We build robots for security contractors who guard car parks, depots and campuses at night, and they keep asking for a driverless patrol vehicle for outdoor use. The guard in the control room has to see all round it, zoom in on a person by day or in the dark, and talk to whoever is there. The main camera should sit at least 1 m up, turn all the way round, and look from 40 degrees down to 75 up. Some customers will add their own thermal camera above it, up to 1 kg. Plan on 60 robots a year. It's a middle-priced product: no luxury, but it must look like something you'd take seriously.

It patrols at 6 km/h for an 8-hour shift and then goes on our customers' 48 V chargers by cable. Sites have 900 mm gates, which it must pass even while steering, and 4 m lanes where it should turn round in one sweep. There are short 15-degree ramps. It has to climb them, and stand on them either way round with the power off. Keep 75 mm clear under the belly even over bumps. It travels in a van, so under 150 kg and no higher than 1.45 m in any camera position, before a customer adds anything. Weather protection is IP54.

People will walk into it. If it touches someone in front or behind it must stop before it pushes them. It needs an emergency stop to ISO 13850 that halts it within 1 m from full speed, and a guard must be able to push it away when it's dead. We're a sheet-metal and machining shop, and at this volume there's no money for injection moulds or casting dies.

The designer's answer:

**Ramps and gates decide the wheels**

I start with mass, because everything else hangs on it. My budget is 115 kg. Adding up the parts as detailed gives about 129 kg, so I work the loads with 130 kg.

On a 15-degree ramp gravity pulls with 130 x 9.81 x sin 15 = 330 N, and rolling adds about 32 N. At a tyre radius of 185 mm, shared by two driven wheels, that is 33 Nm each. 6 km/h is 86 rpm.

The simplest layout would be four driven wheels and skid steering. With the axles 500 mm apart, turning on the spot on dry asphalt takes about 0.7 x 130 x 9.81 x 0.25 = 223 Nm of yaw. With the wheels 280 mm from the middle, that is 37 Nm at each of four motors, every time it turns, and the tyres pay for it. So I steer the front wheels and drive the rear ones.

The rear wheels get direct-drive hub motors, 15 Nm rated and 45 Nm peak. There is no chain or gearbox to seal. Each motor sits on a hollow 42CrMo4 axle, kept from turning by flats and clamped by a nut in a trailing arm. At three times the static wheel load, 960 N acts 72 mm outside the arm. The weakest section, 17 mm across the flats with a 12.5 mm bore, then sees about 91 MPa in bending; the nut's preload and the notch add to that, and must be worked out against yield and fatigue.

In front, equal wishbones carry the knuckles, and one central crank pushes two tie rods. The geometry gives 30 degrees on the inner wheel and 21 on the outer. Turning the wheels at a standstill needs roughly 0.7 x 640 N x 0.03 m = 13 Nm, taking 30 mm as the mean radius of the tyre's contact. The servo gives 0.48 x 50 x 0.9 = 21.6 Nm. The crank's neck meets the sides of a window in the axle bulkhead two degrees past full lock, so no separate stop is needed.

Coil-over dampers end the bump travel at 21 mm at the wheel.

**Eight hours, carried low**

With every load on at 6 km/h the robot draws an estimated 260 W: 63 W to roll against 32 N at 85 per cent efficiency, and 197 W for everything else. A 48 V, 40 Ah lithium iron phosphate pack holds 2,048 Wh, which is 7.9 h. Lead-acid at about 35 Wh/kg would weigh 59 kg against 18 kg and take the robot to 170 kg, over the van limit.

The pack stands between the axles, its underside 148 mm above the floor. Two square-tube keel rails run below it and two top rails above, joined by laser-cut bulkheads. A welded steel frame suits our shop and is easy to repair. The rear suspension pivots on the middle bulkhead, backed by a cross tube.

**A camera above 1 m on a light post**

The tilt axis lies 1,117 mm up. The folded mast shell carries none of the head's load. Inside it a 50 x 1.5 mm steel tube holds the head and takes the cables. The hardest fore-and-aft push on the head is the one that tips the robot: with half the weight on each axle, 130 x 9.81 x 0.25 / 1.117 = 285 N. I use 300 N. At the post's 24 mm cable port, its weakest section, that gives about 107 MPa, against S235's yield of 235. A sideways push can reach 320 N, but the port then lies near the neutral axis.

Zoom camera and infrared lamp sit in two pods either side of a pan-tilt housing, and each pod is nearly centred on the tilt axis. Belt drives would need a brake on each axis to hold position. I use single-start worms with 50-tooth bronze wheels. Their lead angle is atan(1/16) = 3.6 degrees, below the friction angle of 5.7 degrees at a friction of 0.1, so they hold without power.

A stepper of 0.28 Nm gives 0.28 x 50 x 0.35 = 4.9 Nm peak, and I rate the axis at 3.5 Nm. A 1 kg thermal camera 150 mm from the tilt axis needs 1.5 Nm. The other 2 Nm covers 7 kg of pods lying 29 mm out of balance. On the level, pan torque goes only into friction and acceleration. Its two 6005 bearings sit 28 mm apart, so a 300 N push at the tilt axis loads the upper one with 300 x 150 / 28 = 1.6 kN, well inside its static rating of about 6 kN.

**Touching people**

Hollow rubber safety edges cross the front and the back. They switch after 7 mm and yield 22 mm more. Their noses stand at least 32 mm ahead of the grilles, so a leg can squeeze them fully before it meets a grille. The scanners and ultrasonic sensors must first slow the robot to 0.1 m/s near anything; from there it stops in about 9 mm. A computer fault could defeat that, so safety-rated outdoor scanners and wheel-speed sensors must make the safety controller cut the drives if the robot comes near anything faster than that, at more cost.

Motor braking disappears with the power, so each rear wheel has a spring-applied 40 Nm friction brake. A red lever behind the tyre holds it open for pushing, and a switch worked by that lever keeps the drives dead until it is back. The mushroom button is on the back of the mast, 792 mm up, inside the 600 to 1,700 mm that ISO 13850 asks for. A bought safety controller reads button, edges and levers, and cuts all five drives.

**What sixty a year allows**

Cabin, plinth, lid, deck and mast are laser-cut 5052 aluminium, folded and welded. They need only standard press-brake tools. Fenders and side rails are routed from ABS plate, because they take knocks and the antennas must sit behind plastic. The bowed grilles are vacuum formed over a cheap tool, and the scanner's corner pod is nylon powder print. Wishbones, knuckles and head covers are milled 6061. The head housing and pod tubes are sawn from 6063 extrusion.

I buy the motors, brakes, dampers, tyres, sensors, computer, converters and worm gears. The two circuit boards are our own design.

**Water, heat and cables**

Closed-cell foam squeezed by a third seals the covers, and drain valves empty the deck. Two filter fans in the tail blow along the electronics. With 145 W of losses and sun, 60 m³/h warms by 145 / (0.0167 x 1.2 x 1,005) = 7 K.

Motor leads leave through the hollow axles and loop from the swing arm to stays on the frame. The head's cables rise inside the post to a plug, then pass a slip ring. Pod leads go through the hollow tilt shaft.

**Building and reaching it**

The frame comes first, then steering and suspension, then the motor wheels, built on the bench. Deck, battery, post and electronics follow; then the cabin is lowered over the post, and mast, head and lid go on last. For service, the front panel opens after two screws to the fuses and converters. Under the lid, once the cables are unplugged, six screws free the electronics tray with its hatch cover, and the battery lies below.

**Check against the brief**

- 6 km/h and climbing 15 degrees: met on torque for short ramps, 33 Nm needed against 45 Nm peak; the motors can't hold that for long at 15 Nm rated, and how long is to be worked out.
- Standing on 15 degrees: nose up, the brakes give 80 / 0.185 = 432 N against 330 N. Nose down it is missed: only the lightly loaded rear tyres are braked, and I estimate they hold to 13 degrees dry and 10 wet. Rolling down a wet 10-degree ramp, they would have no grip left to stop for a person. On 5 degrees 9.81 x (tan 10 - tan 5) = 0.87 m/s² is left, and a stop from 0.1 m/s takes 7 + 6 = 13 mm, within the safety edge's 22. So the computer backs the robot down any ramp steeper than 5 degrees, and must even with brakes in front, as the motors slow only the rear wheels. The front wheels must get spring-applied brakes with release levers too, at more cost, mass and current, with hubs, knuckles, 24 V fuse and safety relays changed to suit.
- 8 h on 48 V: just missed with every load on, 7.9 h from a new pack on the level. With intercom and warning lamps mostly off and a quarter of the time standing I expect about 9 h, to be tested, with little left for ramps, age or cold. The pack must exceed 260 x 8 = 2,080 Wh by what these, the front brakes and the safety-rated scanners take, to be worked out. A capped socket in the tail takes the charger's cable; whether the customers' chargers fit it and suit 16 lithium cells must be asked.
- 900 mm gate: met if it enters nearly square, 748 mm wide with the wheels straight and about 800 mm at full lock. A full-lock right turn would miss it, sweeping 0.93 m between radii of 0.77 and 1.7 m. So at gates the computer must limit the lock to turns of 3 m radius or more, measured at the middle of the rear axle; a right turn then sweeps 3.51 - 2.68 = 0.83 m, with 35 mm to spare a side, to be tested.
- 4 m lane: met; the scanner pod sweeps a circle about 3.4 m across.
- 75 mm clearance: not shown. It has 110 mm standing and 89 mm with all wheels at the end of bump. With the front wheels at full droop instead, the belly pan's tail has 113.5 - 21 - 36 x 230 / 500 = 76 mm, less the tyres' squash, so the bump travel must be cut.
- Under 150 kg: met at about 129 kg, though 12 per cent over my own budget. The front brakes, safety-rated scanners and larger pack must share the 21 kg left, still to be added up.
- Height 1.45 m: met, 1,292 mm with the sunshields at their highest.
- Camera height and view: met at 1,117 mm, and about 1,020 mm when looking fully down; endless pan, 45 degrees down to 90 up. Straight back the 40 degrees down are missed: the lid hides all beyond atan((1,117 - 668) / (492 + 113)) = 37, so the tilt axis must rise about 60 mm.
- Seeing all round and talking: four mast cameras, speaker and microphone are fitted; each camera must see at least 90 degrees, still to be specified; the picture at night is to be tested.
- 1 kg thermal camera: met on tilt torque, but no power or data lead reaches its bracket yet; both must be led from the head board through the tilt shaft, with a network switch in the head, as the slip ring's one Ethernet line serves the zoom camera.
- Emergency stop: the button's place is met, but the yellow background that the standard wants is missing. Stopping takes 0.07 x 1.67 + 1.67² / (2 x 3.3) = 0.54 m if the tyres grip. The lightly loaded rear tyres will slip first, so I expect nearer 0.7 m on the level, to be tested, and 0.12 + 1.67² / (2 x 9.81 x tan 10) = 0.93 m in the wet, too close to count as met without front brakes. Nose down on a 15-degree ramp it is missed, and already on 5 degrees, where dry tyres take 0.12 + 1.67² / (2 x 9.81 x (tan 13 - tan 5)) = 1.1 m; the front brakes must be sized to stop it on both without tipping it.
- Stop on touch: met over the edges' width at creeping speed, and to be tested: the stop uses 7 + 9 = 16 mm, and the grilles stand at least 32 mm behind the edges' noses. With the edges 22 mm closer in, a leg near their ends would meet the grille after 10 mm, before the robot has stopped. Missed at the front left corner, where the scanner pod stands 27 mm ahead of the edge; there the sensors alone must stop the robot. The pod must stand behind an edge; how is to be worked out. Missed too outside the edges, which end 312 mm from the middle: fenders reach 321, hub caps 340 and a steered tyre about 390. The edges must be lengthened to cover them, to be worked out against the gate.
- Pushing when dead: the two brake levers free the wheels, and the front brakes will add two more; how easily it steers against the dead servo's gearbox is to be tested.
- IP54: to be tested. The depth camera is an indoor unit and relies on its bonded pane.
- Middle price: not costed. It needs two extrusion dies and a forming tool, but no injection moulds or casting dies.

Two more weak spots remain: a push of about 285 N at camera height tips the robot, and a low kerb hit at full speed passes under the safety edge. The push could bring it down on someone, so the wheels must stand further apart, to be worked out against gate and lane.

The model that follows doesn't yet have the front brakes, the safety-rated scanners and wheel-speed sensors, the larger pack, the thermal camera's leads and network switch, the pod behind an edge, the longer edges, the shorter bump travel, the higher tilt axis, the stop button's yellow background or the wheels further apart. All of these changes must be made before its release.

design.py (build123d, millimetres) builds the pieces and their assembly, and ends with product, the parts list, where each made piece names the folder of its shop programs. Its other words: bodies: what moves as one, the first standing still; joins: how the copies of a body hold; joints: a tree, each at 0 in the pose drawn; stops: copies that meet at the end of a range; loops: pins that close a linkage; couples: gears, screws, belts and cables; followers: pushed along until they touch; rolls: how it runs on the floor; springs: their two ends; cables: drawn only; order: each copy with the way it comes from, and how far; show: about six seconds of the product at work; along: threaded on before the wire is fixed; bends: pressed aside as the other moves; yearly: how many are made in a year; spec: the ratings, loads, sizes and flows of such a product; drives: what moves each axis; tools: tool points with their payload. Part 1 of 5:

FILE: design.py
"""Outdoor security patrol robot: front-steered chassis with rear hub motors, folded body, mast and twin-pod pan-tilt head.
Forward is -y and the robot's left is +x. Frame plates and body panels share the vehicle's datum, on the floor under its middle."""
import math
import re
from functools import cache

from build123d import *


UP, DOWN, LEFT, RIGHT, AHEAD, BACK = (0, 0, 1), (0, 0, -1), (1, 0, 0), (-1, 0, 0), (0, -1, 0), (0, 1, 0)
TIGHT = 0.02  # outer rings of bearings sit in N7 seats
(THIN_FOAM, THIN_GAP), (DECK_FOAM, DECK_GAP), (FOAM, FOAM_GAP), (MAST_FOAM, MAST_GAP) = (1.5, 1), (3, 2), (4, 2.7), (6, 4)  # closed-cell seals, squeezed by a third
STRIP_W = 8  # foam strip

# ---- Axles and wheels
WHEEL_R, WHEEL_X, FRONT_Y, REAR_Y = 185, 280, -260, 240
TYRE_W, TREAD_GROOVES, SIDEWALL_RING_R = 88, 24, 150
RIM_D, BEAD_D, WELL_D, WELL_HALF, BEAD_HALF, RIM_HALF = 226, 202, 178, 9, 32, 38  # 8 x 2.50 tubeless drop-centre rim for a 3.00-8 tyre: the well is as deep as the flange is high
BEAD_W, SEAT_TAPER, BEAD_GRIP, HUMP, WELL_SLOPE = 10, 5, 1, (5, 1.2), 25  # air drives a bead up the well's wall and over the hump, and wedges it on the taper
WELL_R, HUMP_R, HEEL_R, FLANGE_R, LIP_R = 3, 2.5, 2.5, 3.5, 1.5
SPOKES, SPOKE_W, SPOKE_GROOVE, SPOKE_ROOT, SPOKE_TIP, SPOKE_BACK = 6, 30, 4.4, 48, 95, 22
WHEEL_PCD, WHEEL_BOLTS = 76, 4
COVER_PCD, COVER_SCREWS, COVER_FACE, COVER_VANES = 170, 6, 30, 5
AXLE_NECK, AXLE_FLATS, AXLE_FLATS_Z, AXLE_END, AXLE_BORE, AXLE_PORT_D, AXLE_PORT_Z = 23, 17, (-108, -72), -107, 12.5, 12, -26
STATOR_HALF, MAGNET_HALF, CARRIER_T = 14, 15, 17
AXLE_KEY, AXLE_KEY_Z, AXLE_KEY_R, CARRIER_KEYWAY_R = (14, 8), CARRIER_T / 2, (11, 18), 18.3  # DIN 6885 key for a 30 mm shaft
VALVE_SEAT, VALVE_HOLE, REAR_VALVE = WELL_D / 2 - 4, 8.3, (0, WELL_D / 2)  # angled clamp-in valves in front, M8 screw-in valves behind
VALVE_SEAL, VALVE_GAP, VALVE_ELBOW, VALVE_MOUTH, REAR_VALVE_MOUTH = 2.5, 2.15, 10, 33, 16
VALVE_STEM_D, VALVE_PITCH, VALVE_THREAD_L = 7.7, 0.794, 7  # 8V1 thread
BRAKE_D, BRAKE_Z, BRAKE_PCD, BRAKE_PORT, BRAKE_PINS = 150, (-72, -35), 84, (-36, 0), (63, 6)
BRAKE_PIN_HOLE = 4.3  # for the 4 mm pins of the brake's hub; the cover's boss alone centres it
RELEASE_L, RELEASE_Z, RELEASE_TURN = 210, -57, 20  # the brake's hand lever
CAM_RING_R, CAM_NOTCH, PLUNGER_D, PLUNGER_L, RELEASE_SWITCH = BRAKE_D / 2 - 3, (16, 2), 4, 13, (30, 18, 16)  # the switch that reads it
SMALL_PORT_D, PLUG_PORT_D, ENCODER_SCREW = 10, 18, (-40, 0)  # a plug port lets a keyed plug through

# ---- Suspension and steering
KINGPIN_X, WISHBONE_X, BALL_RISE = 225, 75, 55
WISHBONE_L, WISHBONE_T, WISHBONE_HALF, BAY_HALF = KINGPIN_X - WISHBONE_X, 20, 48.8, 50
LUG_IN, LUG_OUT, KNUCKLE_IN, KNUCKLE_OUT, PAD_Y, PAD_BOLTS = 32, 46, -31, 3, 42, (-23, -6)
LEVER, LEVER_T, LEVER_INSET, CRANK_HALF, LOCK = 90, 12, 18, 28, 25
STOP_WINDOW_HALF = 41  # the crank's neck meets the window's side 2 degrees past full lock, with the rod ends still clear of the bulkhead
ROD_END_L, ROD_END_SHANK, ROD_END_W = 36, 16, 18
TIE_Z, TIE_L = WHEEL_R + (LEVER_T + ROD_END_W) / 2, KINGPIN_X - LEVER_INSET - CRANK_HALF
KEY_W, KEY_TOP, KEYWAY_R = 5, 9, 9.3  # DIN 6885 keyway for a 14 mm shaft
CRANK_HUB_D, CRANK_HUB_L, CRANK_SET_Z = 30, 34, 21  # the 32 mm key bears 47 MPa at rated torque and 98 at the peak
SERVO_Z, SERVO_PLATE_T, SERVO_PCD = 218, 8, 52
DAMPER_X, DAMPER_LOW, DAMPER_TOP, DAMPER_STROKE, EYE_HALF = 175, WHEEL_R + BALL_RISE, 378, (10, 14), 8.2  # stroke out and in
SPRING_LOW, SPRING_TOP, BUFFER_L = 26, 112, 21  # the buffer takes up after 3 mm of stroke, and is squeezed by a third at full travel
PIVOT_Y, REAR_DAMPER_Y, BEAM_Y, ARM_X, ARM_T, SLEEVE_HALF, FORK_HALF = 8, 163, 322, 200, 8, 12, 13.5
TRAVEL = 15

# ---- Frame
TUBE, TUBE_WALL, END_Y, MID_Y, PLATE_T, LUG_T = 30, 1.5, 470, -30, 3, 4
FLOOR_Z, FRAME_Z, KEEL_X = 115, 427, 40
PAN_BOLTS_Y, POWER_BOLTS_Y, POST_BOLTS_Y, HATCH_BOLTS_Y, TRAY_BOLTS_Y, TRAY_ENDS_Y = (-420, -90, 420), (-420, -220), (-157, -69), (-10, 200, 410), (30, 240, 375), (6, 434)
BATTERY, BATTERY_Y, BATTERY_Z, PILLAR_X = (260, 220, 215), 105, FLOOR_Z + TUBE + PLATE_T, 138
PILLAR_D, PILLAR_L, POST_BEAM, PIVOT_BEAM, REAR_BEAM = 14, BATTERY[2] + 3, (60, TUBE, 2), (20, 40, 1.5), (30, 30, 2)
CONTROLLER_X, CONTROLLER_Z = 100, 330
SILL_X, SILL_Y, SILL_Z = 275, (-55, 45), 200

# ---- Lower body
SKIN = 2
DECK_Z, DECK_X, DECK_Y = FRAME_Z + SKIN, 297, 496
BODY_Z = DECK_Z + DECK_GAP  # cabin, plinth, side rails and hatch cover stand on foam
DECK_PORT, DECK_PORT_D, TAIL_PORT, EDGE_PORT, GROMMET_D = (100, -172), 44, (110, 440), (-75, 176), 14
DECK_DRAINS = [(197, y) for y in (-450, -10, 450)]
HATCH_X, HATCHES_Y, HATCH_COVER_X, HATCH_COVER_Y = 152, ((-18, 232), (250, 410)), 189, (-32, 427)  # over the battery and the controllers
FENDER_IN, FENDER_OUT, FENDER_Y, FENDER_LOW, FENDER_TOP, FENDER_KNEE, FENDER_BEVEL = 296, 321, 524, 218, 410, 384, 5
ARCH_LOW, ARCH_HIGH, ARCH_Z, ARCH_R = 214, 124, 385, 70
ARCH_RELIEF_HALF, ARCH_RELIEF_RISE = 80, 9  # room for the tyre's crown at full bump, behind the top of each arch
FENDER_SCREWS_Y, FENDER_SCREW_Z, CAP_D, CAP_SEAT = (-488, -8, 488), 245, 15, 6
LIMITER_D, LIMITER_L, LIMITER_HEAD_D, LIMITER_HEAD_T = 8, CAP_SEAT + 0.1, 12, 1  # headed sleeves take the screws' clamp past the ABS, metal to metal
PANEL_HOLE = LIMITER_D + 0.4
PANEL_SLOT = (PANEL_HOLE + 3, PANEL_HOLE)  # 30 K move the ends of an ABS panel 1.2 mm from its middle
GRILLE_X, GRILLE_RIM, GRILLE_NOSE, GRILLE_BOW, GRILLE_LOW, GRILLE_KNEE, GRILLE_TOP = 295, -498, -562, 2400, 202, 380, 408
FLUTES, FLUTE_TOP, FLUTE_PITCH, FLUTE_R, FLUTE_DEPTH, FLUTE_BOW, GRILLE_T, DRAFT = 4, 352, 39, 22, 6.5, 4100, 2.5, 3
CHIN_HALF, CHIN_Z, CHIN_R, CHIN_PROUD = 225, 214.5, 7, 4  # the bead under the flutes
BATTEN_X, BATTEN_SCREWS_Z = 280, (282, 350)
BUMPER_LINE, BUMPER_R, BUMPER_Z, BUMPER_H = [(310, -568), (240, -596), (0, -606)], 200, 166, 25  # at least 32 mm ahead of the grille, more than the edge can yield
BUMPER_BOLTS_X, BUMPER_BOLT_Z, BUMPER_PLATE_Z, BUMPER_LAP_Y = (-180, 0, 180), 208, 186, (-532, -484)
EDGE_DEPTH, EDGE_WALL, EDGE_BASE, EDGE_CAP_T, EDGE_OUTLET_D = 45, 2.5, 5, 2, 7  # 25 x 45 safety edge
EDGE_RAIL_DEPTH, EDGE_RAIL_WALL, EDGE_RAIL_MOUTH = 10, 2.5, 13  # its 25 x 10 C-rail
EDGE_BACK = EDGE_DEPTH + EDGE_RAIL_DEPTH
EDGE_OUTLET_Y = BUMPER_LINE[-1][1] + EDGE_BACK + 8
RAIL_OUT, RAIL_Y, RAIL_TOP, RAIL_KNEE, RAIL_TOP_Y = 270, 492, 514, 453, 432
RAIL_SCREWS = [(-466, 445), *((154 * (k - 2.5), 499) for k in range(6)), (466, 445)]
RAIL_SONARS = [(-367, 470), (367, 470)]
ANTENNA_AT = (290, 479)  # in a pocket of each side rail, outside the metal body
ANGLE_T, ANGLE_BOLT_X, ANGLE_BOLTS_Y = 2, 216, (-400, 0, 400)
SCANNER_PLAN = [(299, -525), (FENDER_OUT - FENDER_BEVEL, -525), (FENDER_OUT, FENDER_BEVEL - 525), (FENDER_OUT, -424), (346, -424, 3), (346, -522), (411, -578, 7), (363, -636, 7), (299, -580, 5)]
SCANNER_AT, SCANNER_TURN, SCANNER_Z = (360, -584), -41, (280, 318, 348)
SCANNER_SCREWS, SCANNER_CAP_SCREWS, SCANNER_PORT = [(-512, 292), (-470, 292)], [(308, -540), (334, -434)], (-452, 318)

# ---- Cabin, front panel, plinth and lid
CABIN_X, SHOULDER_Z, ROOF_X, ROOF_Z = 240, 648, 139, 740
CABIN_SECTION = [(CABIN_X, BODY_Z), (CABIN_X, SHOULDER_Z), (ROOF_X, ROOF_Z)]
CABIN_FRONT = [(-409, ROOF_Z), (-409, 600), (-491, 460), (-491, BODY_Z)]
CABIN_REAR = [(-57, BODY_Z), (-57, 538), (-26, 622), (-26, ROOF_Z)]
PANEL_Y, BROW_Y = -496, -429
PANEL_SECTION = [(221, 430), (221, 639), (130, 731)]
PANEL_FACE = [(BROW_Y, 731), (BROW_Y, 621), (PANEL_Y, 517), (PANEL_Y, 430)]
SENSOR_Z, LAMP_X, SONAR_X, BUTTON_Z = 474, 190, 145, 683
DOOR_SILL, PANEL_HOOK_X, PANEL_SCREW, PANEL_LEDGE_Z, DEPTH_SCREW_X = 450, 100, (100, -419), 721, 22.5
DEPTH_OPENING, DEPTH_GLASS, DEPTH_GLASS_T = (94, 29), (104, 40), 1.1  # a pane seals the opening from inside
DEPTH_Y = PANEL_Y + SKIN + DEPTH_GLASS_T + 1.2
STEM_L, STEM_PLUG_L = 12, 14
SPEAKER_AT, SPEAKER_RINGS, BEACON_AT = (-323, 568), ((7.5, 6), (15, 10), (22.5, 14), (30, 18)), (-181, 580)
PLINTH_Z, TAIL_Y, PLINTH_PLUG_D, PLINTH_PLUGS = 530, 490, 8, [(227.5, y) for y in (40, 250, 460)]
PLINTH_SECTION = [(CABIN_X, BODY_Z), (CABIN_X, PLINTH_Z)]
LID_T, LID_SECTION = 1.5, [(215, PLINTH_Z + FOAM_GAP - 0.3), (236, 586), (236, 625), (192, 668)]
LID_SCREW, LID_TONGUE_X, LID_RAMP = (170, 512), 120, 2
FAN_AT, OUTLET_AT, VENT_CUT, VENT_HOOD, VENT_SCREW, FAN_DEPTH = (80, 594), (77, -392), 125, 145, (67.5, 45), 65  # fans in the lid's end, outlets under the power bay
TAIL_SWITCHES_X, TAIL_SONARS_X, TAIL_SWITCH_Z = (-110, 0, 110), (185, 55), 470

# ---- Mast
MAST_PLAN = [(85, -290), (127, -238), (127, -46), (109, -28)]
MAST_SPLIT, MAST_SEAM, MAST_TOP, MAST_CAMERA_Y, MAST_CAMERA_Z = -62, 844, 936, -164, 891
CAMERA_BOX_Z = MAST_SEAM + 1.25
STOP_Z = (ROOF_Z + MAST_SEAM) / 2  # on the back of the mast; ISO 13850 asks for 600 to 1700
MAST_SCREWS = [(x, y) for x in (-92, 92) for y in (-220, -70)]
LIDAR_Y, LIDAR_D, LIDAR_BANDS = -353, 109, (17, 63, 81)
LIDAR_DOWEL, LIDAR_PORT_Y, LIDAR_PORT_D = 44, LIDAR_Y + 35, 16
CANOPY_Z, CANOPY_T, CANOPY_HALF, CANOPY_SCREW_X = 827, 14, 60, 35
POST_D, POST_FOOT, POST_PLATE, POST_PORT_Z, POST_PORT_D = 50, DECK_Z + LUG_T + TUBE, 140, 540, 24
HEAD_PLUG_Z = (850, 906)

# ---- Head; its pieces are drawn about the crossing of the pan and tilt axes
HEAD_Y, TILT_Z, TILT_POSE, TILT_RANGE = -113, 1117, 3, (-45, 90)
FOOT, FOOT_T, FOOT_H, NECK_D, FOOT_FLARE, FOOT_BOLT = 152, 11, 54, 130, 16, 60
FOOT_RIB_AT, FOOT_RIB_W, FOOT_RIB_BLEND = 33, 5, 6.5
HOUSING_X, HOUSING_Y, HOUSING_LOW, HOUSING_TOP, HOUSING_R, HOUSING_WALL, HOUSING_FLOOR = 68, 72, -126, 68, 50, 5, 10
CHEEK_IN, CHEEK_FLANGE, CHEEK_OUT, CHEEK_LOW, CHEEK_COVE, CHEEK_EDGE, CHEEK_CHIN, CHEEK_SEAT = 66, 72, 97, -96, 10, 5, 8, 77
CHEEK_SCREWS = [(-65, -10), (65, -10), (-63, -120), (63, -120)]
BREATHERS = [(-7 + 24 * k, -81) for k in range(3)]
TILT_ARM_X, TILT_ARM_T, POD_PCD, TILT_SET_X = 102, 10, 52, 108
POD_X, POD_W, POD_H, POD_FRONT, POD_REAR, POD_CAP_T, POD_BACK_T, POD_SCREW = 179, 118, 124, -124, 139, 10, 4, (53, 56)
SHIELD_GAP, SHIELD_TOP, SHIELD_LOW, SHIELD_Y, SHIELD_SCREWS_Y = 5, 76, -35, (-158, 153), (-69, 112)
CAMERA_WINDOW, CAMERA_WINDOW_BOW, LAMP_WINDOW_D, EMITTER_PCD = (84, 88, 13), 4, 66, 41
BRIDGE_Y, BRIDGE_TOP, BRIDGE_SCREW, BRIDGE_HOLES = 63, 101, (50, 89), [(x, y) for x in (-50, 0, 50) for y in (-45, 45)]
POD_PLUG_D, POD_PLUG_L, POD_PLUG_Y, CLIP_WALL, CLIP_RISE, POD_WALL = 10, 56, 75, 1.2, 7, 2.5
WORM_TEETH, WORM_D, WORM_HEIGHT, MOTOR_FACE, MOTOR_HOLES = 50, 16, 28, 30, 31  # module 1, NEMA 17 face
SLED_SCREWS, ZOOM_SCREWS, LAMP_SCREWS = [(16, -50), (-16, -50)], [(0, 30), (0, 78)], [(42, 0), (-42, 0)]
WORM_OFFSET = (WORM_TEETH + WORM_D) / 2
PAN_NOSE_D, TILT_NOSE_D = 30, 26  # where the worm wheels abut the inner rings of a 6005 and a 6004 bearing
WORM_BRACKET_SCREWS, HOME_SCREW, WHEEL_SET_Z = [(-8, 46), (14, 46)], (-21, 48), 10
WORM_DOWELS, DOWEL_PRESS, DOWEL_SLIP = [(-14, 50), (21, 50)], 2.98, 3.02  # 3 m6 dowels hold the centre distance to 0.03, of the 0.1 that the backlash allows
TILT_STOP_R, TILT_STOP_D, TILT_STOP_PRESS, TILT_STOP_GROOVE, TILT_STOP_DEPTH = 23, 6, 5.98, 6.6, 4
TILT_SPRING_GAP = 1.5
HOME_Z, WORM_SET_Z, SHAFT_FLAT, FLAT_HALF, TILT_PORT, HEAD_BOARD_BORE = 40, 18, 9, 5, (40, 8), 30
PAN_HUB_SEAT, MOTOR_PILOT, POD_BAND, RETAINER_PCD, STOP_RING_D = 56, 22.1, 7, 25, 6
FOOT_RING_D, FOOT_GROOVE = 63, 2.3  # for a 3 mm O-ring
TILT_FLATS = (-TILT_SET_X, CHEEK_IN - WHEEL_SET_Z, TILT_SET_X)
PAN_HUB_PCD, SPINDLE_PCD, RING_POSTS, RING_POST_L, RING_PCD = 72, 42, [(-46, -12), (-12, -46)], 50, 31
HEAD_BOARD, HEAD_BOARD_HOLES, MAIN_BOARD, MAIN_BOARD_HOLES, BOARD_T, BOARD_LIFT = (104, 92), (46, 40), (120, 90), (55, 40), 1.6, 8

# ---- Bought electrical units: place on their plate, then length, width, height, fins, and the side and number of their plugs
MOUNT_H, MAIN_BOARD_AT = 20, (-100, -300)
POWER_Z, TRAY_Z = DECK_Z + 10, BODY_Z + LID_T + MOUNT_H
POWER_UNITS = {"Fuse block": ((120, -262), (60, 90, 36, 0, UP, 4)), "Contactor": ((20, -262), (50, 90, 44, 0, UP, 5)),
               "24 V converter": ((0, -395), (74, 74, 32, 7, BACK, 2)), "12 V converter": ((115, -395), (74, 74, 32, 7, BACK, 2)),
               "Safety controller": ((-105, -392), (90, 78, 40, 0, UP, 6))}
TRAY_UNITS = {"Computer": ((-93, 120), (150, 200, 66, 14, LEFT, 5)), "Video recorder": ((-103, 335), (130, 150, 40, 0, LEFT, 6)),
              "Ethernet switch": ((120, 75), (90, 120, 30, 0, RIGHT, 7)), "Amplifier": ((120, 180), (90, 80, 30, 8, RIGHT, 5)),
              "Terminal block": ((135, 270), (60, 90, 24, 0, UP, 7)), "Router": ((120, 375), (90, 110, 30, 0, RIGHT, 4))}
CONTROLLER = (140, 80, 42, 12, AHEAD, 4)
STAY_Y, STAY_Z, STAY_MOTOR_X, STAY_BRAKE_X = 401, 245, CONTROLLER_X + CONTROLLER[0] / 8, 95
UNIT_SCREW_INSET, PLUG_W, PLUG_L = 12, 12, 10
BATTERY_PLUGS_X, SERVO_PLUGS_X = (100, 60, -60, -100), (15, -15)
BATTERY_BAY, BATTERY_HANDLE_Y = (55, 35), 40  # the plugs lie in a step of the lid, under the hatch
MAIN_HEADERS = {"supply": (52, -20), "coil": (52, 0), "head": (52, 20), "servo": (37, 37), "battery": (20, 37), "controllers": (3, 37), "computer": (-14, 37), "left brake": (-28, 37),
                "right brake": (-42, 37), "stop contacts": (-52, 24), "stop logic": (-52, 3), "right sonars": (-52, -21),
                "right beacon": (-40, -37), "right lamp": (-24, -37), "left lamp": (-8, -37), "left beacon": (8, -37), "left sonars": (30, -37)}
HEAD_HEADERS = {"ring": (0, -38), "pan motor": (30, -30), "tilt motor": (-33, -30), "pan home": (45, -12), "tilt home": (-45, 0), "lamp": (-4, 38), "camera": (-26, 38)}

# ---- Turned pieces: steps as (diameter, from, to), outside and then inside
RIM_OUTSIDE = [(RIM_D, -RIM_HALF, RIM_HALF)]  # before the tyre's bed is formed
FRONT_RIM = RIM_OUTSIDE, [(194, -RIM_HALF, -18), (2 * VALVE_SEAT, -18, SPOKE_BACK), (40, SPOKE_BACK, RIM_HALF)]
REAR_RIM = RIM_OUTSIDE, [(194, -RIM_HALF, -24), (160, -24, -18), (154, -18, -MAGNET_HALF), (160, -MAGNET_HALF, 24), (194, 24, 35), (214, 35, RIM_HALF)]  # a shoulder stops the magnet ring
COVER_SPIGOT = [(159.94, 19, 20.5), (157.7, 20.5, 22.6), (159.94, 22.6, 24)]  # groove for a 1.5 mm O-ring
OUTER_COVER = [*COVER_SPIGOT, (184, 24, COVER_FACE), (160, COVER_FACE, 32), (56, 32, 36), (40, 36, 44)], [(47 - TIGHT, 19, 32), (36, 32, 34)]
INNER_COVER = [(59.95, 17, 19), *COVER_SPIGOT, (184, 24, COVER_FACE), (58, COVER_FACE, 42)], [(47 - TIGHT, 17, 32), (35, 32, 35), (40, 35, 42)]  # a pilot centres the encoder ring
REAR_AXLE = ([(20, AXLE_END, -82), (17.8, -82, -79), (AXLE_NECK, -79, -72), (25, -72, -20), (32, -20, 0), (30.06, 0, CARRIER_T), (29.5, CARRIER_T, 19.8), (25, 19.8, 32)],
             [(AXLE_BORE, AXLE_END, AXLE_PORT_Z + 16)])
STATOR_CARRIER = [(99.94, 0, STATOR_HALF), (105, STATOR_HALF, CARRIER_T)], [(30, 0, CARRIER_T)]  # a shoulder stops the stator
FRONT_HUB = [(16, -53, -33), (13.8, -33, -30), (20, -30, KNUCKLE_OUT), (26, KNUCKLE_OUT, 12), (92, 12, SPOKE_BACK), (39.9, SPOKE_BACK, 28)], []
HUB_CAP = [(40.09, 30, RIM_HALF), (56, RIM_HALF, 42), (52, 42, 60)], [(34, 30, 54)], 0.5, {(52, 60): 4}
HUB_SPACER = [(26, 0, 10)], [(20.2, 0, 10)]
WISHBONE_GRIP, SWING_GRIP = 2 * (BAY_HALF + LUG_T) + 0.6, 2 * (FORK_HALF + LUG_T) + 0.6
WISHBONE_PIN, SWING_PIN = (([(9.95, -g - 5, -g - 1.05), (8, -g - 1.05, -g), (9.95, -g, 0), (15, 0, 4)], [], 0.3) for g in (WISHBONE_GRIP, SWING_GRIP))
PIVOT_SLEEVE = [(24, -SLEEVE_HALF, SLEEVE_HALF)], [(12, -SLEEVE_HALF, SLEEVE_HALF)]
DAMPER_BOSS = [(18, 0, ARM_X - DAMPER_X - EYE_HALF)], [(8.2, 0, ARM_X - DAMPER_X - EYE_HALF)]
TIE_HALF = TIE_L / 2 - ROD_END_L + 12
TIE_ROD = [(8, -TIE_HALF, -32), (6.2, -32, -29), (12, -29, 29), (6.2, 29, 32), (8, 32, TIE_HALF)], []
PAN_HUB = [(58, -46, -17), (84, -17, -HOUSING_FLOOR), (PAN_HUB_SEAT - 0.05, -HOUSING_FLOOR, 0)], [(47 - TIGHT, -46, -28), (41, -28, -12), (47 - TIGHT, -12, 0)]
PAN_SPINDLE = [(24.95, -60, -54), (54, -54, -47), (30, -47, -40), (25, -40, -0.5), (19.97, -0.5, 31), (18.4, 31, 34), (20, 34, 45)], [(12, -60, 45)]
PAN_SPACER = [(31, 0, 16)], [(25.2, 0, 16)]
TILT_SHOULDERS = TILT_SPRING_GAP - CHEEK_IN, CHEEK_IN - WORM_HEIGHT - 5  # a wave washer at one holds the worm wheel at the other against its bearing
TILT_SHAFT = [(20, -119, TILT_SHOULDERS[0]), (25, *TILT_SHOULDERS), (20, TILT_SHOULDERS[1], 119)], [(10, -119, 119)]

# ---- Metric fasteners: pitch, cap head across, button head across, key size, nut across flats
METRIC = {3: (0.5, 5.5, 5.7, 2.5, 5.5), 4: (0.7, 7, 7.6, 3, 7), 5: (0.8, 8.5, 9.5, 4, 8), 6: (1, 10, 10.5, 5, 10), 8: (1.25, 13, 14, 6, 13), 10: (1.5, 16, 17.5, 8, 16)}
CUT, KEEP = Mode.SUBTRACT, Mode.INTERSECT
SIDES, HANDS = (1, -1), ((1, 1, "left"), (2, -1, "right"))


# ======== Sketches and features
def outline(points):
    """A closed outline through (u, v) or (u, v, corner radius)."""
    if sum(a[0] * b[1] - b[0] * a[1] for a, b in zip(points, [*points[1:], points[0]])) < 0:
        points = points[::-1]
    with BuildSketch(mode=Mode.PRIVATE) as sketch:
        Polygon(*(p[:2] for p in points), align=None)
        for u, v, radius in (p for p in points if len(p) == 3 and p[2]):
            fillet(sketch.vertices().sort_by_distance((u, v, 0))[0], radius)
    return sketch.sketch


def rect(u0, u1, v0, v1, radius=0):
    return outline([(u0, v0, radius), (u1, v0, radius), (u1, v1, radius), (u0, v1, radius)])


def square(side, radius=0):
    return rect(-side / 2, side / 2, -side / 2, side / 2, radius)


def discs(d, points=((0, 0),)):
    with BuildSketch(mode=Mode.PRIVATE) as sketch:
        with Locations(*points):
            Circle(d / 2)
    return sketch.sketch


def slots(length, width, points, angle=0):
    with BuildSketch(mode=Mode.PRIVATE) as sketch:
        with Locations(*points):
            SlotOverall(length, width, rotation=angle)
    return sketch.sketch


def arc_slot(r, start, end, width):
    with BuildSketch(mode=Mode.PRIVATE) as sketch:
        with BuildLine(mode=Mode.PRIVATE):
            arc = CenterArc((0, 0), r, start, end - start)
        SlotArc(arc, width)
    return sketch.sketch


def hexagon(flats):
    return outline(ring(flats / math.cos(math.pi / 6), 6))


def polar(r, angle):
    return r * math.cos(math.radians(angle)), r * math.sin(math.radians(angle))


def ring(d, count, start=0, centre=(0, 0)):
    return [(centre[0] + u, centre[1] + v) for u, v in (polar(d / 2, start + 360 * k / count) for k in range(count))]


def corners(u, v):
    return [(u, v), (-u, v), (-u, -v), (u, -v)]


def flipped(points):
    return [(-p[0], *p[1:]) for p in points[::-1]]


def both(half):
    """The points, then their mirror images in the opposite order."""
    return [*half, *(p for p in flipped(half) if p[0])]


def beside(line, t):
    """The open line that runs t to the left of this one."""
    ways = [(Vector(b[:2]) - Vector(a[:2])).normalized() for a, b in zip(line, line[1:])]
    lefts = [Vector(-w.Y, w.X) for w in (ways[0], *ways, ways[-1])]
    shifts = [(a + b) * (t / (1 + a.dot(b))) for a, b in zip(lefts, lefts[1:])]
    return [(p[0] + s.X, p[1] + s.Y) for p, s in zip(line, shifts)]


def rounded(line, left, right):
    """An open line with one radius at its left turns and another at its right turns."""
    turns = [(b[0] - a[0]) * (c[1] - b[1]) - (b[1] - a[1]) * (c[0] - b[0]) for a, b, c in zip(line, line[1:], line[2:])]
    return [line[0], *((*p, left if turn > 0 else right) for p, turn in zip(line[1:], turns)), line[-1]]


def outer(line, t=SKIN):
    return rounded(line, 2 * t, t)


def inner(line, t=SKIN):
    return rounded(beside(line, t), t, 2 * t)


def folded(line, t=SKIN):
    """The section of a sheet that lies left of the line; every inside bend radius is one thickness."""
    return outline(outer(line, t) + inner(line, t)[::-1])


def pad(axis, start, end, sketch, mode=Mode.ADD):
    """Extrudes a sketch along an axis: for X it is drawn in (y, z), for Y in (x, z), for Z in (x, y)."""
    plane, way = {"X": (Plane.YZ.offset(start), (1, 0, 0)), "Y": (Plane.XZ.offset(-start), (0, 1, 0)), "Z": (Plane.XY.offset(start), (0, 0, 1))}[axis]
    extrude(plane * sketch, amount=end - start, dir=way, mode=mode)


def holes(axis, start, end, d, points=((0, 0),)):
    pad(axis, start, end, discs(d, points), CUT)


def tapped(axis, start, end, d, points=((0, 0),)):
    """Blind threads; the core hole runs three pitches further."""
    pitch = METRIC[d][0]
    holes(axis, start, end + math.copysign(3 * pitch, end - start), round(d - pitch + 0.01, 1), points)
    holes(axis, start, end, d, points)


def profile(outside, inside, edge=0.5, larger=None):
    """The half section (radius, z) of a turned piece; each outer corner gets a lead-in chamfer, except at narrow grooves."""
    run = lambda steps: [(d / 2, z) for d, *ends in steps for z in ends]
    low, high, bore = outside[0][1], outside[-1][2], run(inside)
    if not bore or bore[-1][1] < high:
        bore += [(0, bore[-1][1] if bore else low), (0, high)]
    points, out = run(outside) + bore[::-1], []
    lips = [z for a, b, c in zip(outside, outside[1:], outside[2:]) if b[0] < min(a[0], c[0]) and b[2] - b[1] < 2.5 for z in b[1:]]
    for a, b, c in zip([points[-1], *points], points, [*points[1:], points[0]]):
        before, after = Vector(a) - Vector(b), Vector(c) - Vector(b)
        size = (larger or {}).get((2 * b[0], b[1]), edge)
        if size and b[0] and b[1] not in lips and before.cross(after).Z < 0 and min(before.length, after.length) > 1.5 * size:
            out += [(b[0] + w.X * size, b[1] + w.Y * size) for w in (before.normalized(), after.normalized())]
        else:
            out.append(b)
    return out


def spin(points, mode=Mode.ADD):
    revolve(Plane.XZ * outline(points), Axis.Z, mode=mode)


def turned(steps):
    with BuildPart(mode=Mode.PRIVATE) as part:
        spin(profile(*steps))
    return part.part


def box_tube(axis, start, end, w, h, wall):
    pad(axis, start, end, rect(-w / 2, w / 2, -h / 2, h / 2, wall + 1))
    pad(axis, start, end, rect(wall - w / 2, w / 2 - wall, wall - h / 2, h / 2 - wall, 1), CUT)


def at(point, way=UP):
    """A place whose z axis points that way; on upright faces its y axis points up."""
    return Plane(point, (1, 0, 0) if way[2] else (-way[1], way[0], 0), way).location


def other_hand(piece):
    with BuildPart() as part:
        add(piece)
        mirror(about=Plane.YZ, mode=Mode.REPLACE)
    return part.part


# ======== Lower body
def vent_cutouts(axis, start, end, centre):
    for x, y in both([centre]):
        pad(axis, start, end, Pos(x, y) * square(VENT_CUT, 2), CUT)
        holes(axis, start, end, 4.5, [(x + u, y + v) for u, v in corners(*VENT_SCREW)])


def make_deck():
    with BuildPart() as part:
        pad("Y", -DECK_Y, DECK_Y, folded(both([(FENDER_OUT, FENDER_TOP + SKIN), (DECK_X, DECK_Z)])))
        for ends in HATCHES_Y:
            pad("Z", FRAME_Z, DECK_Z, rect(-HATCH_X, HATCH_X, *ends, 12), CUT)
        holes("Z", FRAME_Z, DECK_Z, 6.6, both([(DAMPER_X, y) for y in POWER_BOLTS_Y + POST_BOLTS_Y + HATCH_BOLTS_Y]))
        holes("Z", FRAME_Z, DECK_Z, 8.7, both([(ANGLE_BOLT_X, y) for y in ANGLE_BOLTS_Y]))
        holes("Z", FRAME_Z, DECK_Z, DECK_PORT_D, both([DECK_PORT]))
        holes("Z", FRAME_Z, DECK_Z, 6, both(DECK_DRAINS))
        holes("Z", FRAME_Z, DECK_Z, PLUG_PORT_D, both([TAIL_PORT]))
        vent_cutouts("Z", FRAME_Z, DECK_Z, OUTLET_AT)
    return part.part


def foam_frame(x, front, rear):
    """A closed run of foam strip with these outer sizes."""
    pad("Z", 0, DECK_FOAM, rect(-x, x, front, rear) - rect(STRIP_W - x, x - STRIP_W, front + STRIP_W, rear - STRIP_W))


def make_deck_seal():
    with BuildPart() as part:
        foam_frame(CABIN_X - SKIN + STRIP_W, CABIN_FRONT[-1][0], TAIL_Y)
    return part.part


def make_hatch_seal():
    with BuildPart() as part:
        foam_frame(HATCH_X + 12, HATCH_COVER_Y[0] + 2 * LID_T, HATCH_COVER_Y[1] - 2 * LID_T)
    return part.part


def make_hatch_cover():
    """It carries the electronics tray, and the two lift out together after six screws."""
    x, (front, rear), corner, lip = HATCH_COVER_X, HATCH_COVER_Y, 2 * LID_T + 0.5, 12
    with BuildPart() as part:
        pad("Y", front + corner, rear - corner, folded([(-x, lip), (-x, 0), (x, 0), (x, lip)], LID_T))
        pad("X", corner - x, x - corner, folded([(front, lip), (front, 0), (rear, 0), (rear, lip)], LID_T))
        holes("Z", 0, LID_T, 6.6, both([(DAMPER_X, y) for y in HATCH_BOLTS_Y]))
        holes("Z", 0, LID_T, 6, both([(DAMPER_X, y) for y in TRAY_BOLTS_Y]))
    return part.part


def make_nose_strip():
    """Closes the end of the deck; its bowed lip lies over the grille."""
    lip = GRILLE_TOP + 0.5
    with BuildPart() as part:
        pad("X", -GRILLE_X, GRILLE_X, folded([(-530, lip), (-DECK_Y, lip), (-DECK_Y, DECK_Z)]))
        pad("Y", GRILLE_RIM, -DECK_Y, outline(both([(FENDER_OUT - 3, lip + 5.5), (DECK_X, DECK_Z)])))
        with BuildSketch(Plane.XY.offset(lip)):
            with BuildLine():
                ThreePointArc((-GRILLE_X, -507), (0, -526), (GRILLE_X, -507))
                Polyline((GRILLE_X, -507), (GRILLE_X, -540), (-GRILLE_X, -540), (-GRILLE_X, -507))
            make_face()
        extrude(amount=SKIN, dir=(0, 0, 1), mode=CUT)
    return part.part


def capped_holes(inside, outside, points):
    """Round holes in the middle place a panel, and slots let its ends move."""
    middle = [p for p in points if abs(p[0]) < 100]
    holes("X", inside, outside, PANEL_HOLE, middle)
    pad("X", inside, outside, slots(*PANEL_SLOT, [p for p in points if p not in middle]), CUT)
    holes("X", inside + CAP_SEAT, outside, CAP_D, points)


def fender_bevels():
    """The bevelled outer edges at a fender's ends, in (y, z); the panel lies to the left of each."""
    end = [(FENDER_Y, FENDER_LOW), (FENDER_Y, FENDER_KNEE), (DECK_Y, FENDER_TOP)]
    return [edge for line in (end, flipped(end)) for edge in zip(line, line[1:])]


@cache
def fender():
    arch = lambda y: [(y - ARCH_LOW, FENDER_LOW, 8), (y - ARCH_HIGH, ARCH_Z, ARCH_R), (y + ARCH_HIGH, ARCH_Z, ARCH_R), (y + ARCH_LOW, FENDER_LOW, 8)]
    end = [(FENDER_Y, FENDER_LOW, 8), (FENDER_Y, FENDER_KNEE), (DECK_Y, FENDER_TOP)]
    with BuildPart(mode=Mode.PRIVATE) as part:
        pad("X", FENDER_IN, FENDER_OUT, outline(arch(FRONT_Y) + arch(REAR_Y) + both(end)))
        pad("X", FENDER_IN, FENDER_OUT - 6, outline([(-10, 250, 12), (92, 398, 12), (-112, 398, 12)]), CUT)
        pad("X", FENDER_IN, FENDER_OUT - 6, outline([(440, 264, 10), (514, 264, 10), (514, 380, 10), (492, 400, 10), (366, 400, 10)]), CUT)
        pad("X", FENDER_IN, FENDER_OUT - 6, outline([(-424, 334, 10), (-514, 334, 10), (-514, 380, 10), (-492, 400, 10), (-386, 400, 10)]), CUT)
        for y in (FRONT_Y, REAR_Y):
            pad("X", FENDER_IN, FENDER_OUT - 6, rect(y - ARCH_RELIEF_HALF, y + ARCH_RELIEF_HALF, ARCH_Z - 20, ARCH_Z + ARCH_RELIEF_RISE, 8.5), CUT)
        for a, b in fender_bevels():
            start, run = Vector(FENDER_OUT, *a), Vector(0, *b) - Vector(0, *a)
            wedge = outline([(-FENDER_BEVEL - 1, 1), (1, -FENDER_BEVEL - 1), (1, 1)])
            extrude(Plane(start + run / 2, LEFT, run) * wedge, amount=run.length / 2 + 2 * FENDER_BEVEL, both=True, mode=CUT)
        capped_holes(FENDER_IN, FENDER_OUT, [(y, FENDER_SCREW_Z) for y in FENDER_SCREWS_Y])
    return part.part


def make_left_fender():
    with BuildPart() as part:
        add(fender())
        holes("X", FENDER_IN, FENDER_OUT, 4.5, SCANNER_SCREWS)
        holes("X", FENDER_IN, FENDER_IN + 6, 10, SCANNER_SCREWS)
        holes("X", FENDER_IN, FENDER_OUT, PLUG_PORT_D, [SCANNER_PORT])
    return part.part


def make_right_fender():
    return other_hand(fender())


def make_side_rail():
    with BuildPart() as part:
        pad("X", CABIN_X, RAIL_OUT, outline(both([(RAIL_Y, BODY_Z), (RAIL_Y, RAIL_KNEE), (RAIL_TOP_Y, RAIL_TOP)])))
        for ends in ((-350, -243), (-219, -89), (-65, 65), (89, 219), (243, 350)):  # pockets in the back
            pad("X", CABIN_X, RAIL_OUT - 4, rect(*ends, BODY_Z + 5, RAIL_TOP - 5, 10), CUT)
        capped_holes(CABIN_X, RAIL_OUT, RAIL_SCREWS)
        holes("X", CABIN_X, RAIL_OUT, 19, RAIL_SONARS)
    return part.part


def grille_body(wall, past=0):
    """The grille as a solid, less a wall all round; past carries it on behind its rim. The flutes are bowed less than the face, and so run out."""
    slope, back = math.tan(math.radians(DRAFT)), GRILLE_RIM + 30
    rise = lambda y: (y - GRILLE_RIM) * slope
    side = [(back, GRILLE_TOP + rise(back)), (-524, GRILLE_TOP + rise(-524)), (GRILLE_NOSE, GRILLE_KNEE), (GRILLE_NOSE, GRILLE_LOW - rise(GRILLE_NOSE)), (back, GRILLE_LOW - rise(back))]

    def sweep_round(section, bow, mode, half=GRILLE_X + 30):
        angle, centre = math.degrees(math.asin(half / bow)), Axis((0, GRILLE_NOSE + bow, 0), (0, 0, 1))
        revolve((Plane.YZ * section).rotate(centre, -angle), centre, 2 * angle, mode=mode)

    with BuildPart(mode=Mode.PRIVATE) as part:
        sweep_round(outline(rounded(beside(side, wall), 8 - wall, 0)), GRILLE_BOW, Mode.ADD)
        pad("Z", 0, DECK_Z, outline(both([(GRILLE_X - wall + rise(y), y) for y in (GRILLE_NOSE - 5, GRILLE_RIM + past)])), KEEP)
        ends = [e for e in part.edges() if abs(e.center().X) > GRILLE_X - 10 and e.center().Y < GRILLE_RIM + past - 0.1]
        fillet(ends, 5 - wall)
        flutes = [(GRILLE_NOSE + FLUTE_DEPTH - FLUTE_R, FLUTE_TOP - k * FLUTE_PITCH) for k in range(FLUTES)]
        for centre in flutes:
            sweep_round(discs(2 * (FLUTE_R + wall), [centre]) & rect(centre[0], 0, 0, DECK_Z), FLUTE_BOW, CUT)
        chin = GRILLE_NOSE + CHIN_R - CHIN_PROUD
        sweep_round(discs(2 * (CHIN_R - wall), [(chin, CHIN_Z)]), GRILLE_BOW, Mode.ADD, CHIN_HALF)
        with Locations((0, GRILLE_NOSE + GRILLE_BOW, CHIN_Z)):
            end = math.degrees(math.asin(CHIN_HALF / GRILLE_BOW))
            with PolarLocations(GRILLE_NOSE + GRILLE_BOW - chin, 2, -90 - end, 2 * end, endpoint=True):
                Sphere(CHIN_R + 0.1 - wall, rotation=(0, 0, 180))
    return part.part


def make_grille():
    with BuildPart() as part:
        add(grille_body(0))
        add(grille_body(GRILLE_T, past=2), mode=CUT)
    return part.part


def batten_section():
    wall = lambda y: (GRILLE_X - GRILLE_T - 0.1 + (y - GRILLE_RIM) * math.tan(math.radians(DRAFT)), y)
    back, nose = -END_Y - PLATE_T, -524
    return [(BATTEN_X - 10, back), (BATTEN_X - 10, nose), wall(nose), wall(back)]


def make_grille_batten():
    back = -END_Y - PLATE_T
    with BuildPart() as part:
        pad("Z", BATTEN_SCREWS_Z[0] - 14, BATTEN_SCREWS_Z[1] + 14, outline(batten_section()))
        holes("Y", back, back - 20, 3.3, [(BATTEN_X, z) for z in BATTEN_SCREWS_Z])
    return part.part


def bumper_line(behind):
    return rounded(beside(both(BUMPER_LINE)[::-1], behind), BUMPER_R - behind, 0)


def bumper_end(s):
    """The place of one end of the safety edge: z points out of it, and x from its nose to its rail."""
    (x, y), (u, v) = BUMPER_LINE[:2]
    return Plane((s * x, y, BUMPER_Z + BUMPER_H / 2), (s * (v - y), x - u, 0), (s * (x - u), y - v, 0))


def along_bumper(section):
    """Sweeps a section along the bumper's line."""
    with BuildLine(mode=Mode.PRIVATE) as path:
        FilletPolyline([(*p, BUMPER_Z + BUMPER_H / 2) for p in both(BUMPER_LINE)], radius=BUMPER_R)
    sweep(bumper_end(1) * section, path.wire())


def make_bumper_plate():
    with BuildPart() as part:
        pad("Z", BUMPER_PLATE_Z - PLATE_T, BUMPER_PLATE_Z, outline(bumper_line(EDGE_BACK) + both([(285, BUMPER_LAP_Y[1], 5)])))
    return part.part


def make_bumper_bracket():
    face = -END_Y - PLATE_T
    with BuildPart() as part:
        pad("X", -220, 220, folded([(BUMPER_LAP_Y[0], BUMPER_PLATE_Z), (face, BUMPER_PLATE_Z), (face, BUMPER_BOLT_Z + 12)], PLATE_T))
        holes("Y", face - PLATE_T, face, 6.6, [(x, BUMPER_BOLT_Z) for x in BUMPER_BOLTS_X])
    return part.part


def edge_rail_section():
    half, wall, mouth = BUMPER_H / 2, EDGE_RAIL_WALL, EDGE_RAIL_MOUTH / 2
    upper = [(EDGE_BACK, half), (EDGE_DEPTH, half), (EDGE_DEPTH, mouth), (EDGE_DEPTH + wall, mouth), (EDGE_DEPTH + wall, half - wall), (EDGE_BACK - wall, half - wall)]
    return upper + [(u, -v) for u, v in upper[::-1]]


def make_edge_rail():
    """Backs the safety edge over its whole height."""
    with BuildPart() as part:
        along_bumper(outline(edge_rail_section()))
        holes("Y", EDGE_OUTLET_Y, EDGE_OUTLET_Y - EDGE_RAIL_DEPTH, EDGE_OUTLET_D, [EDGE_PORT])
    return part.part


def edge_section(wall=0):
    """The outside of the safety edge or, a wall further in, its hollow."""
    half, back = BUMPER_H / 2 - wall, EDGE_DEPTH - (EDGE_BASE if wall else 0)
    return outline([(wall, half, 6 - wall), (back, half), (back, -half), (wall, -half, 6 - wall)])


def make_safety_edge():
    """Its barbed foot snaps into the rail, and its lead leaves by a moulded outlet."""
    neck, lip, floor = EDGE_RAIL_MOUTH / 2, EDGE_DEPTH + EDGE_RAIL_WALL, EDGE_BACK - EDGE_RAIL_WALL
    foot = [(EDGE_DEPTH, neck), (lip, neck), (lip, neck + 2), (floor, neck - 1)]
    with BuildPart() as part:
        along_bumper(edge_section() + outline(foot + [(u, -v) for u, v in foot[::-1]]) - edge_section(EDGE_WALL))
        pad("Y", EDGE_OUTLET_Y, EDGE_OUTLET_Y - EDGE_RAIL_DEPTH, discs(EDGE_OUTLET_D, [EDGE_PORT]))
    return part.part


def make_edge_cap():
    with BuildPart() as part:
        pad("Z", 0, EDGE_CAP_T, edge_section())
        fillet(part.edges().group_by(Axis.Z)[-1], 1.5)
        pad("Z", -3, 0, edge_section(EDGE_WALL))
    return part.part


def scanner_room():
    """The seat of the corner scanner, and the way of its cable."""
    low, seam, top = SCANNER_Z
    pad("Z", low + 3, top - 3, Pos(*SCANNER_AT) * Rot(0, 0, SCANNER_TURN) * rect(-30.3, 30.3, -30.3, 30.3, 4), CUT)
    pad("Z", seam - 14, top - 3, rect(FENDER_OUT + 4, 342, -575, -444, 3), CUT)
    holes("X", FENDER_OUT, FENDER_OUT + 6, PLUG_PORT_D, [SCANNER_PORT])

def make_scanner_cup():
    low, seam, _ = SCANNER_Z
    with BuildPart() as part:
        pad("Z", low, seam, outline(SCANNER_PLAN))
        chamfer(part.edges().group_by(Axis.Z)[-1], 0.8)
        scanner_room()
        holes("Z", low, seam, 55, [SCANNER_AT])
        holes("Z", low, seam, 4.5, SCANNER_CAP_SCREWS)
        holes("Z", low, seam - 4, 10, SCANNER_CAP_SCREWS)
        holes("X", FENDER_OUT, FENDER_OUT + 18, 3.3, SCANNER_SCREWS)
    return part.part


def make_scanner_cap():
    _, seam, top = SCANNER_Z
    with BuildPart() as part:
        pad("Z", seam, top, outline(SCANNER_PLAN))
        fillet(part.edges().group_by(Axis.Z)[-1], 1.5)
        scanner_room()
        holes("Z", seam, seam + 16, 3.3, SCANNER_CAP_SCREWS)
    return part.part


def make_body_angle():
    wall = CABIN_X - SKIN
    with BuildPart() as part:
        pad("Y", -478, 478, folded([(ANGLE_BOLT_X - 12, DECK_Z), (wall, DECK_Z), (wall, RAIL_TOP - 2)], ANGLE_T))
        pad("X", 0, wall, outline(both([(478, DECK_Z), (478, RAIL_KNEE + 4), (RAIL_TOP_Y - 12, RAIL_TOP)])), KEEP)
        pad("X", wall - ANGLE_T, wall, slots(80, 32, both([(y, 470) for y in (0, 115, 205, 295)])), CUT)
        holes("X", wall - ANGLE_T, wall, 6.4, RAIL_SCREWS)
        holes("X", wall - ANGLE_T, wall, GROMMET_D, RAIL_SONARS)
        holes("Z", DECK_Z, DECK_Z + ANGLE_T, 6.6, [(ANGLE_BOLT_X, y) for y in ANGLE_BOLTS_Y])
    return part.part


# ======== Cabin, front panel, plinth and lid
def post_opening():
    half = POST_PLATE / 2 + 2
    return rect(-half, half, HEAD_Y - half - 40, HEAD_Y + half, 6)


def make_cabin_shell():
    with BuildPart() as part:
        pad("Y", -500, 0, folded(both(CABIN_SECTION)))
        pad("X", -CABIN_X, CABIN_X, outline(outer(CABIN_FRONT) + outer(CABIN_REAR)), KEEP)
        holes("X", -CABIN_X, CABIN_X, 2.5, [SPEAKER_AT, *(p for r, count in SPEAKER_RINGS for p in ring(2 * r, count, 90, SPEAKER_AT))])
        holes("X", -CABIN_X, CABIN_X, 12.5, [BEACON_AT])
        holes("X", -CABIN_X, CABIN_X, GROMMET_D, RAIL_SONARS[:1])
        holes("X", -CABIN_X, CABIN_X, 6, RAIL_SCREWS[:4])
        pad("Z", ROOF_Z - SKIN, ROOF_Z, post_opening(), CUT)
        holes("Z", ROOF_Z - SKIN, ROOF_Z, 6.4, MAST_SCREWS)
        holes("Z", ROOF_Z - SKIN, ROOF_Z, 6.6, [(0, LIDAR_Y)])
        holes("Z", ROOF_Z - SKIN, ROOF_Z, 4.3, both([(LIDAR_DOWEL, LIDAR_Y)]))
        holes("Z", ROOF_Z - SKIN, ROOF_Z, LIDAR_PORT_D, [(0, LIDAR_PORT_Y)])
    return part.part


def make_cabin_front():
    _, brow, knee, _ = CABIN_FRONT
    window = [tuple(a + 0.1 * (b - a) for a, b in zip(brow, knee)), knee, (knee[0], DOOR_SILL)]
    with BuildPart() as part:
        pad("X", -CABIN_X, CABIN_X, folded(CABIN_FRONT))
        pad("Y", -500, 0, outline(inner(both(CABIN_SECTION))), KEEP)
        pad("X", -206, 206, outline(beside(window, 5) + beside(window, -5)[::-1]), CUT)
        holes("Y", -500, 0, 40, [(0, BUTTON_Z)])
    return part.part


def tongue_slots():
    high = LID_T + LID_RAMP
    pad("Y", -100, 0, slots(36, high + 0.4, both([(LID_TONGUE_X, LID_SECTION[-1][1] - high / 2)])), CUT)


def make_cabin_back():
    with BuildPart() as part:
        pad("X", -CABIN_X, CABIN_X, folded([(CABIN_REAR[0][0], RAIL_TOP + 2), *CABIN_REAR[1:]]))
        pad("Y", -100, 0, outline(inner(both(CABIN_SECTION))), KEEP)
        pad("Y", -100, 0, rect(-180, 180, DECK_Z, 645, 10), CUT)
        tongue_slots()
    return part.part


def make_panel_face():
    with BuildPart() as part:
        pad("X", -CABIN_X, CABIN_X, folded(PANEL_FACE))
        pad("Y", -500, 0, outline(inner(both(PANEL_SECTION))), KEEP)
        pad("Y", -500, 0, slots(*DEPTH_OPENING, [(0, SENSOR_Z)]), CUT)
        holes("Y", -500, 0, 12.5, both([(LAMP_X, SENSOR_Z)]))
        holes("Y", -500, 0, 19, both([(SONAR_X, SENSOR_Z)]))
        holes("Y", -500, 0, 22.3, [(0, BUTTON_Z)])  # IEC 60947-5-1 panel hole
    return part.part


def make_panel_rim():
    with BuildPart() as part:
        pad("Y", -500, -400, folded(both(PANEL_SECTION)))
        pad("X", -CABIN_X, CABIN_X, outline(outer(PANEL_FACE) + beside(CABIN_FRONT, -FOAM_GAP)[::-1]), KEEP)
        holes("Z", PANEL_LEDGE_Z, ROOF_Z, 4.5, both([PANEL_SCREW]))
    return part.part


def make_panel_hook():
    """The front panel is the door of the power bay: it is hooked over the sill, swung shut and screwed to the ledge from outside."""
    face, sill = PANEL_Y + SKIN, CABIN_FRONT[-1][0] + SKIN
    shape = [(face, 0.5), (sill, 0.5), (sill, -2), (sill + 2, -6), (sill + 6, -6, 1), (sill + 6, 12, 3), (face, 12)]
    with BuildPart() as part:
        pad("X", -SKIN / 2, SKIN / 2, outline(shape))
    return part.part


def make_panel_ledge():
    half = PANEL_SCREW[0] + 14
    with BuildPart() as part:
        pad("Z", 0, SKIN, rect(-half, half, BROW_Y + SKIN + 0.5, CABIN_FRONT[0][0]))
        holes("Z", 0, SKIN, 7.1, both([PANEL_SCREW]))
    return part.part


def edge_seal(section, face):
    """A foam strip on a face of the cabin, where the edge of a shell of this section meets it."""
    pad("Y", -500, 0, outline(beside(both(section), -2) + beside(both(section), 6)[::-1]))
    pad("X", -CABIN_X, CABIN_X, outline(face + beside(face, -FOAM)[::-1]), KEEP)


def make_panel_seal():
    half, face = PANEL_SECTION[0][0], CABIN_FRONT[-1][0]
    with BuildPart() as part:
        edge_seal(PANEL_SECTION, CABIN_FRONT)
        pad("Y", face - FOAM, face, rect(-half, half, BODY_Z, BODY_Z + STRIP_W))
    return part.part


def make_depth_bracket():
    back = DEPTH_Y + 24 + SKIN
    with BuildPart() as part:
        pad("Z", SENSOR_Z - 10, SENSOR_Z + 10, folded(both([(56, PANEL_Y + SKIN), (56, back)])))
        holes("Y", back - SKIN, back, 3.4, both([(DEPTH_SCREW_X, SENSOR_Z)]))
        holes("Y", back - SKIN, back, 10, [(0, SENSOR_Z)])
    return part.part


def make_plinth():
    """Its seam with the cabin is backed by the body angles and the cabin's back, and filled with sealant."""
    front = CABIN_REAR[0][0] + 0.5
    with BuildPart() as part:
        pad("Y", front, TAIL_Y, folded(both(PLINTH_SECTION)))
        pad("Z", PLINTH_Z - SKIN, PLINTH_Z, rect(-200, 200, front - 20, TAIL_Y - 35, 10), CUT)
        holes("Z", PLINTH_Z - SKIN, PLINTH_Z, PLINTH_PLUG_D, both(PLINTH_PLUGS))
        holes("X", -CABIN_X, CABIN_X, 6, RAIL_SCREWS[4:])
        holes("X", -CABIN_X, CABIN_X, GROMMET_D, RAIL_SONARS[1:])
        holes("X", -CABIN_X, CABIN_X, SMALL_PORT_D, [ANTENNA_AT])
    return part.part


def make_plinth_end():
    with BuildPart() as part:
        pad("Y", TAIL_Y - SKIN, TAIL_Y, outline(inner(both(PLINTH_SECTION))))
        holes("Y", TAIL_Y - SKIN, TAIL_Y, 22.3, [(x, TAIL_SWITCH_Z) for x in TAIL_SWITCHES_X])  # IEC 60947-5-1 panel holes
        holes("Y", TAIL_Y - SKIN, TAIL_Y, 19, both([(x, TAIL_SWITCH_Z) for x in TAIL_SONARS_X]))
        holes("Y", TAIL_Y - SKIN, TAIL_Y, 6.4, both([LID_SCREW]))
    return part.part


def make_lid():
    top = LID_SECTION[-1][1]
    with BuildPart() as part:
        pad("Y", -60, TAIL_Y, folded(both(LID_SECTION), LID_T))
        pad("X", -CABIN_X, CABIN_X, outline([*beside(CABIN_REAR, -FOAM_GAP), (-100, ROOF_Z), (-100, DECK_Z)]), CUT)
        for s in SIDES:  # tongues enter the cabin's back, and their ramps draw the lid down on its gasket
            pad("X", s * LID_TONGUE_X - 15, s * LID_TONGUE_X + 15, folded([(0, top), (-32, top), (-44, top - LID_RAMP)], LID_T))
    return part.part


def make_lid_seal():
    with BuildPart() as part:
        edge_seal([(LID_SECTION[0][0] - 4, PLINTH_Z - 8), *LID_SECTION[1:]], [(CABIN_REAR[0][0], PLINTH_Z), *CABIN_REAR[1:]])
        tongue_slots()
    return part.part


def make_lid_end():
    with BuildPart() as part:
        pad("Y", TAIL_Y, TAIL_Y + LID_T, outline(outer(both([(LID_SECTION[0][0], LID_SCREW[1] - 12), *LID_SECTION]), LID_T)))
        holes("Y", TAIL_Y, TAIL_Y + LID_T, 5.5, both([LID_SCREW]))
        vent_cutouts("Y", TAIL_Y, TAIL_Y + LID_T, FAN_AT)
    return part.part


def make_lid_gasket():
    with BuildPart() as part:
        pad("Z", 0, FOAM, rect(-7, 7, CABIN_REAR[0][0] + FOAM, TAIL_Y))
    return part.part


# ======== Mast
def mast_line(half):
    (nose, shoulder, hip, tail), split = MAST_PLAN, (MAST_PLAN[1][0], MAST_SPLIT)
    return [*flipped([nose, shoulder, split]), nose, shoulder, split] if half == "front" else both([split, hip, tail])


def mast_plan(face):
    return outline(face(mast_line("front"))[1:-1] + face(mast_line("rear"))[1:-1])


def mast_opening():
    return outline(both([(76, -272, 5), (109, -231, 5), (109, -58, 5), (92, -41, 5)]))


def make_mast_front():
    with BuildPart() as part:
        pad("Z", ROOF_Z, MAST_SEAM, folded(mast_line("front")))
        holes("Y", -300, -280, 5.5, both([(CANOPY_SCREW_X, CANOPY_Z + CANOPY_T / 2)]))
    return part.part


def make_mast_rear():
    with BuildPart() as part:
        pad("Z", ROOF_Z, MAST_SEAM, folded(mast_line("rear")))
        holes("Y", -40, -20, 22.3, [(0, STOP_Z)])  # IEC 60947-5-1 panel hole
    return part.part


def make_mast_floor():
    with BuildPart() as part:
        pad("Z", 0, SKIN, mast_plan(inner))
        pad("Z", 0, SKIN, post_opening(), CUT)
        holes("Z", 0, SKIN, 5.5, MAST_SCREWS)
    return part.part


def make_mast_flange():
    with BuildPart() as part:
        pad("Z", 0, SKIN, mast_plan(inner))
        pad("Z", 0, SKIN, mast_opening(), CUT)
    return part.part


def make_mast_gasket():
    with BuildPart() as part:
        pad("Z", 0, MAST_FOAM, mast_plan(inner))
        pad("Z", 0, MAST_FOAM, mast_opening(), CUT)
    return part.part
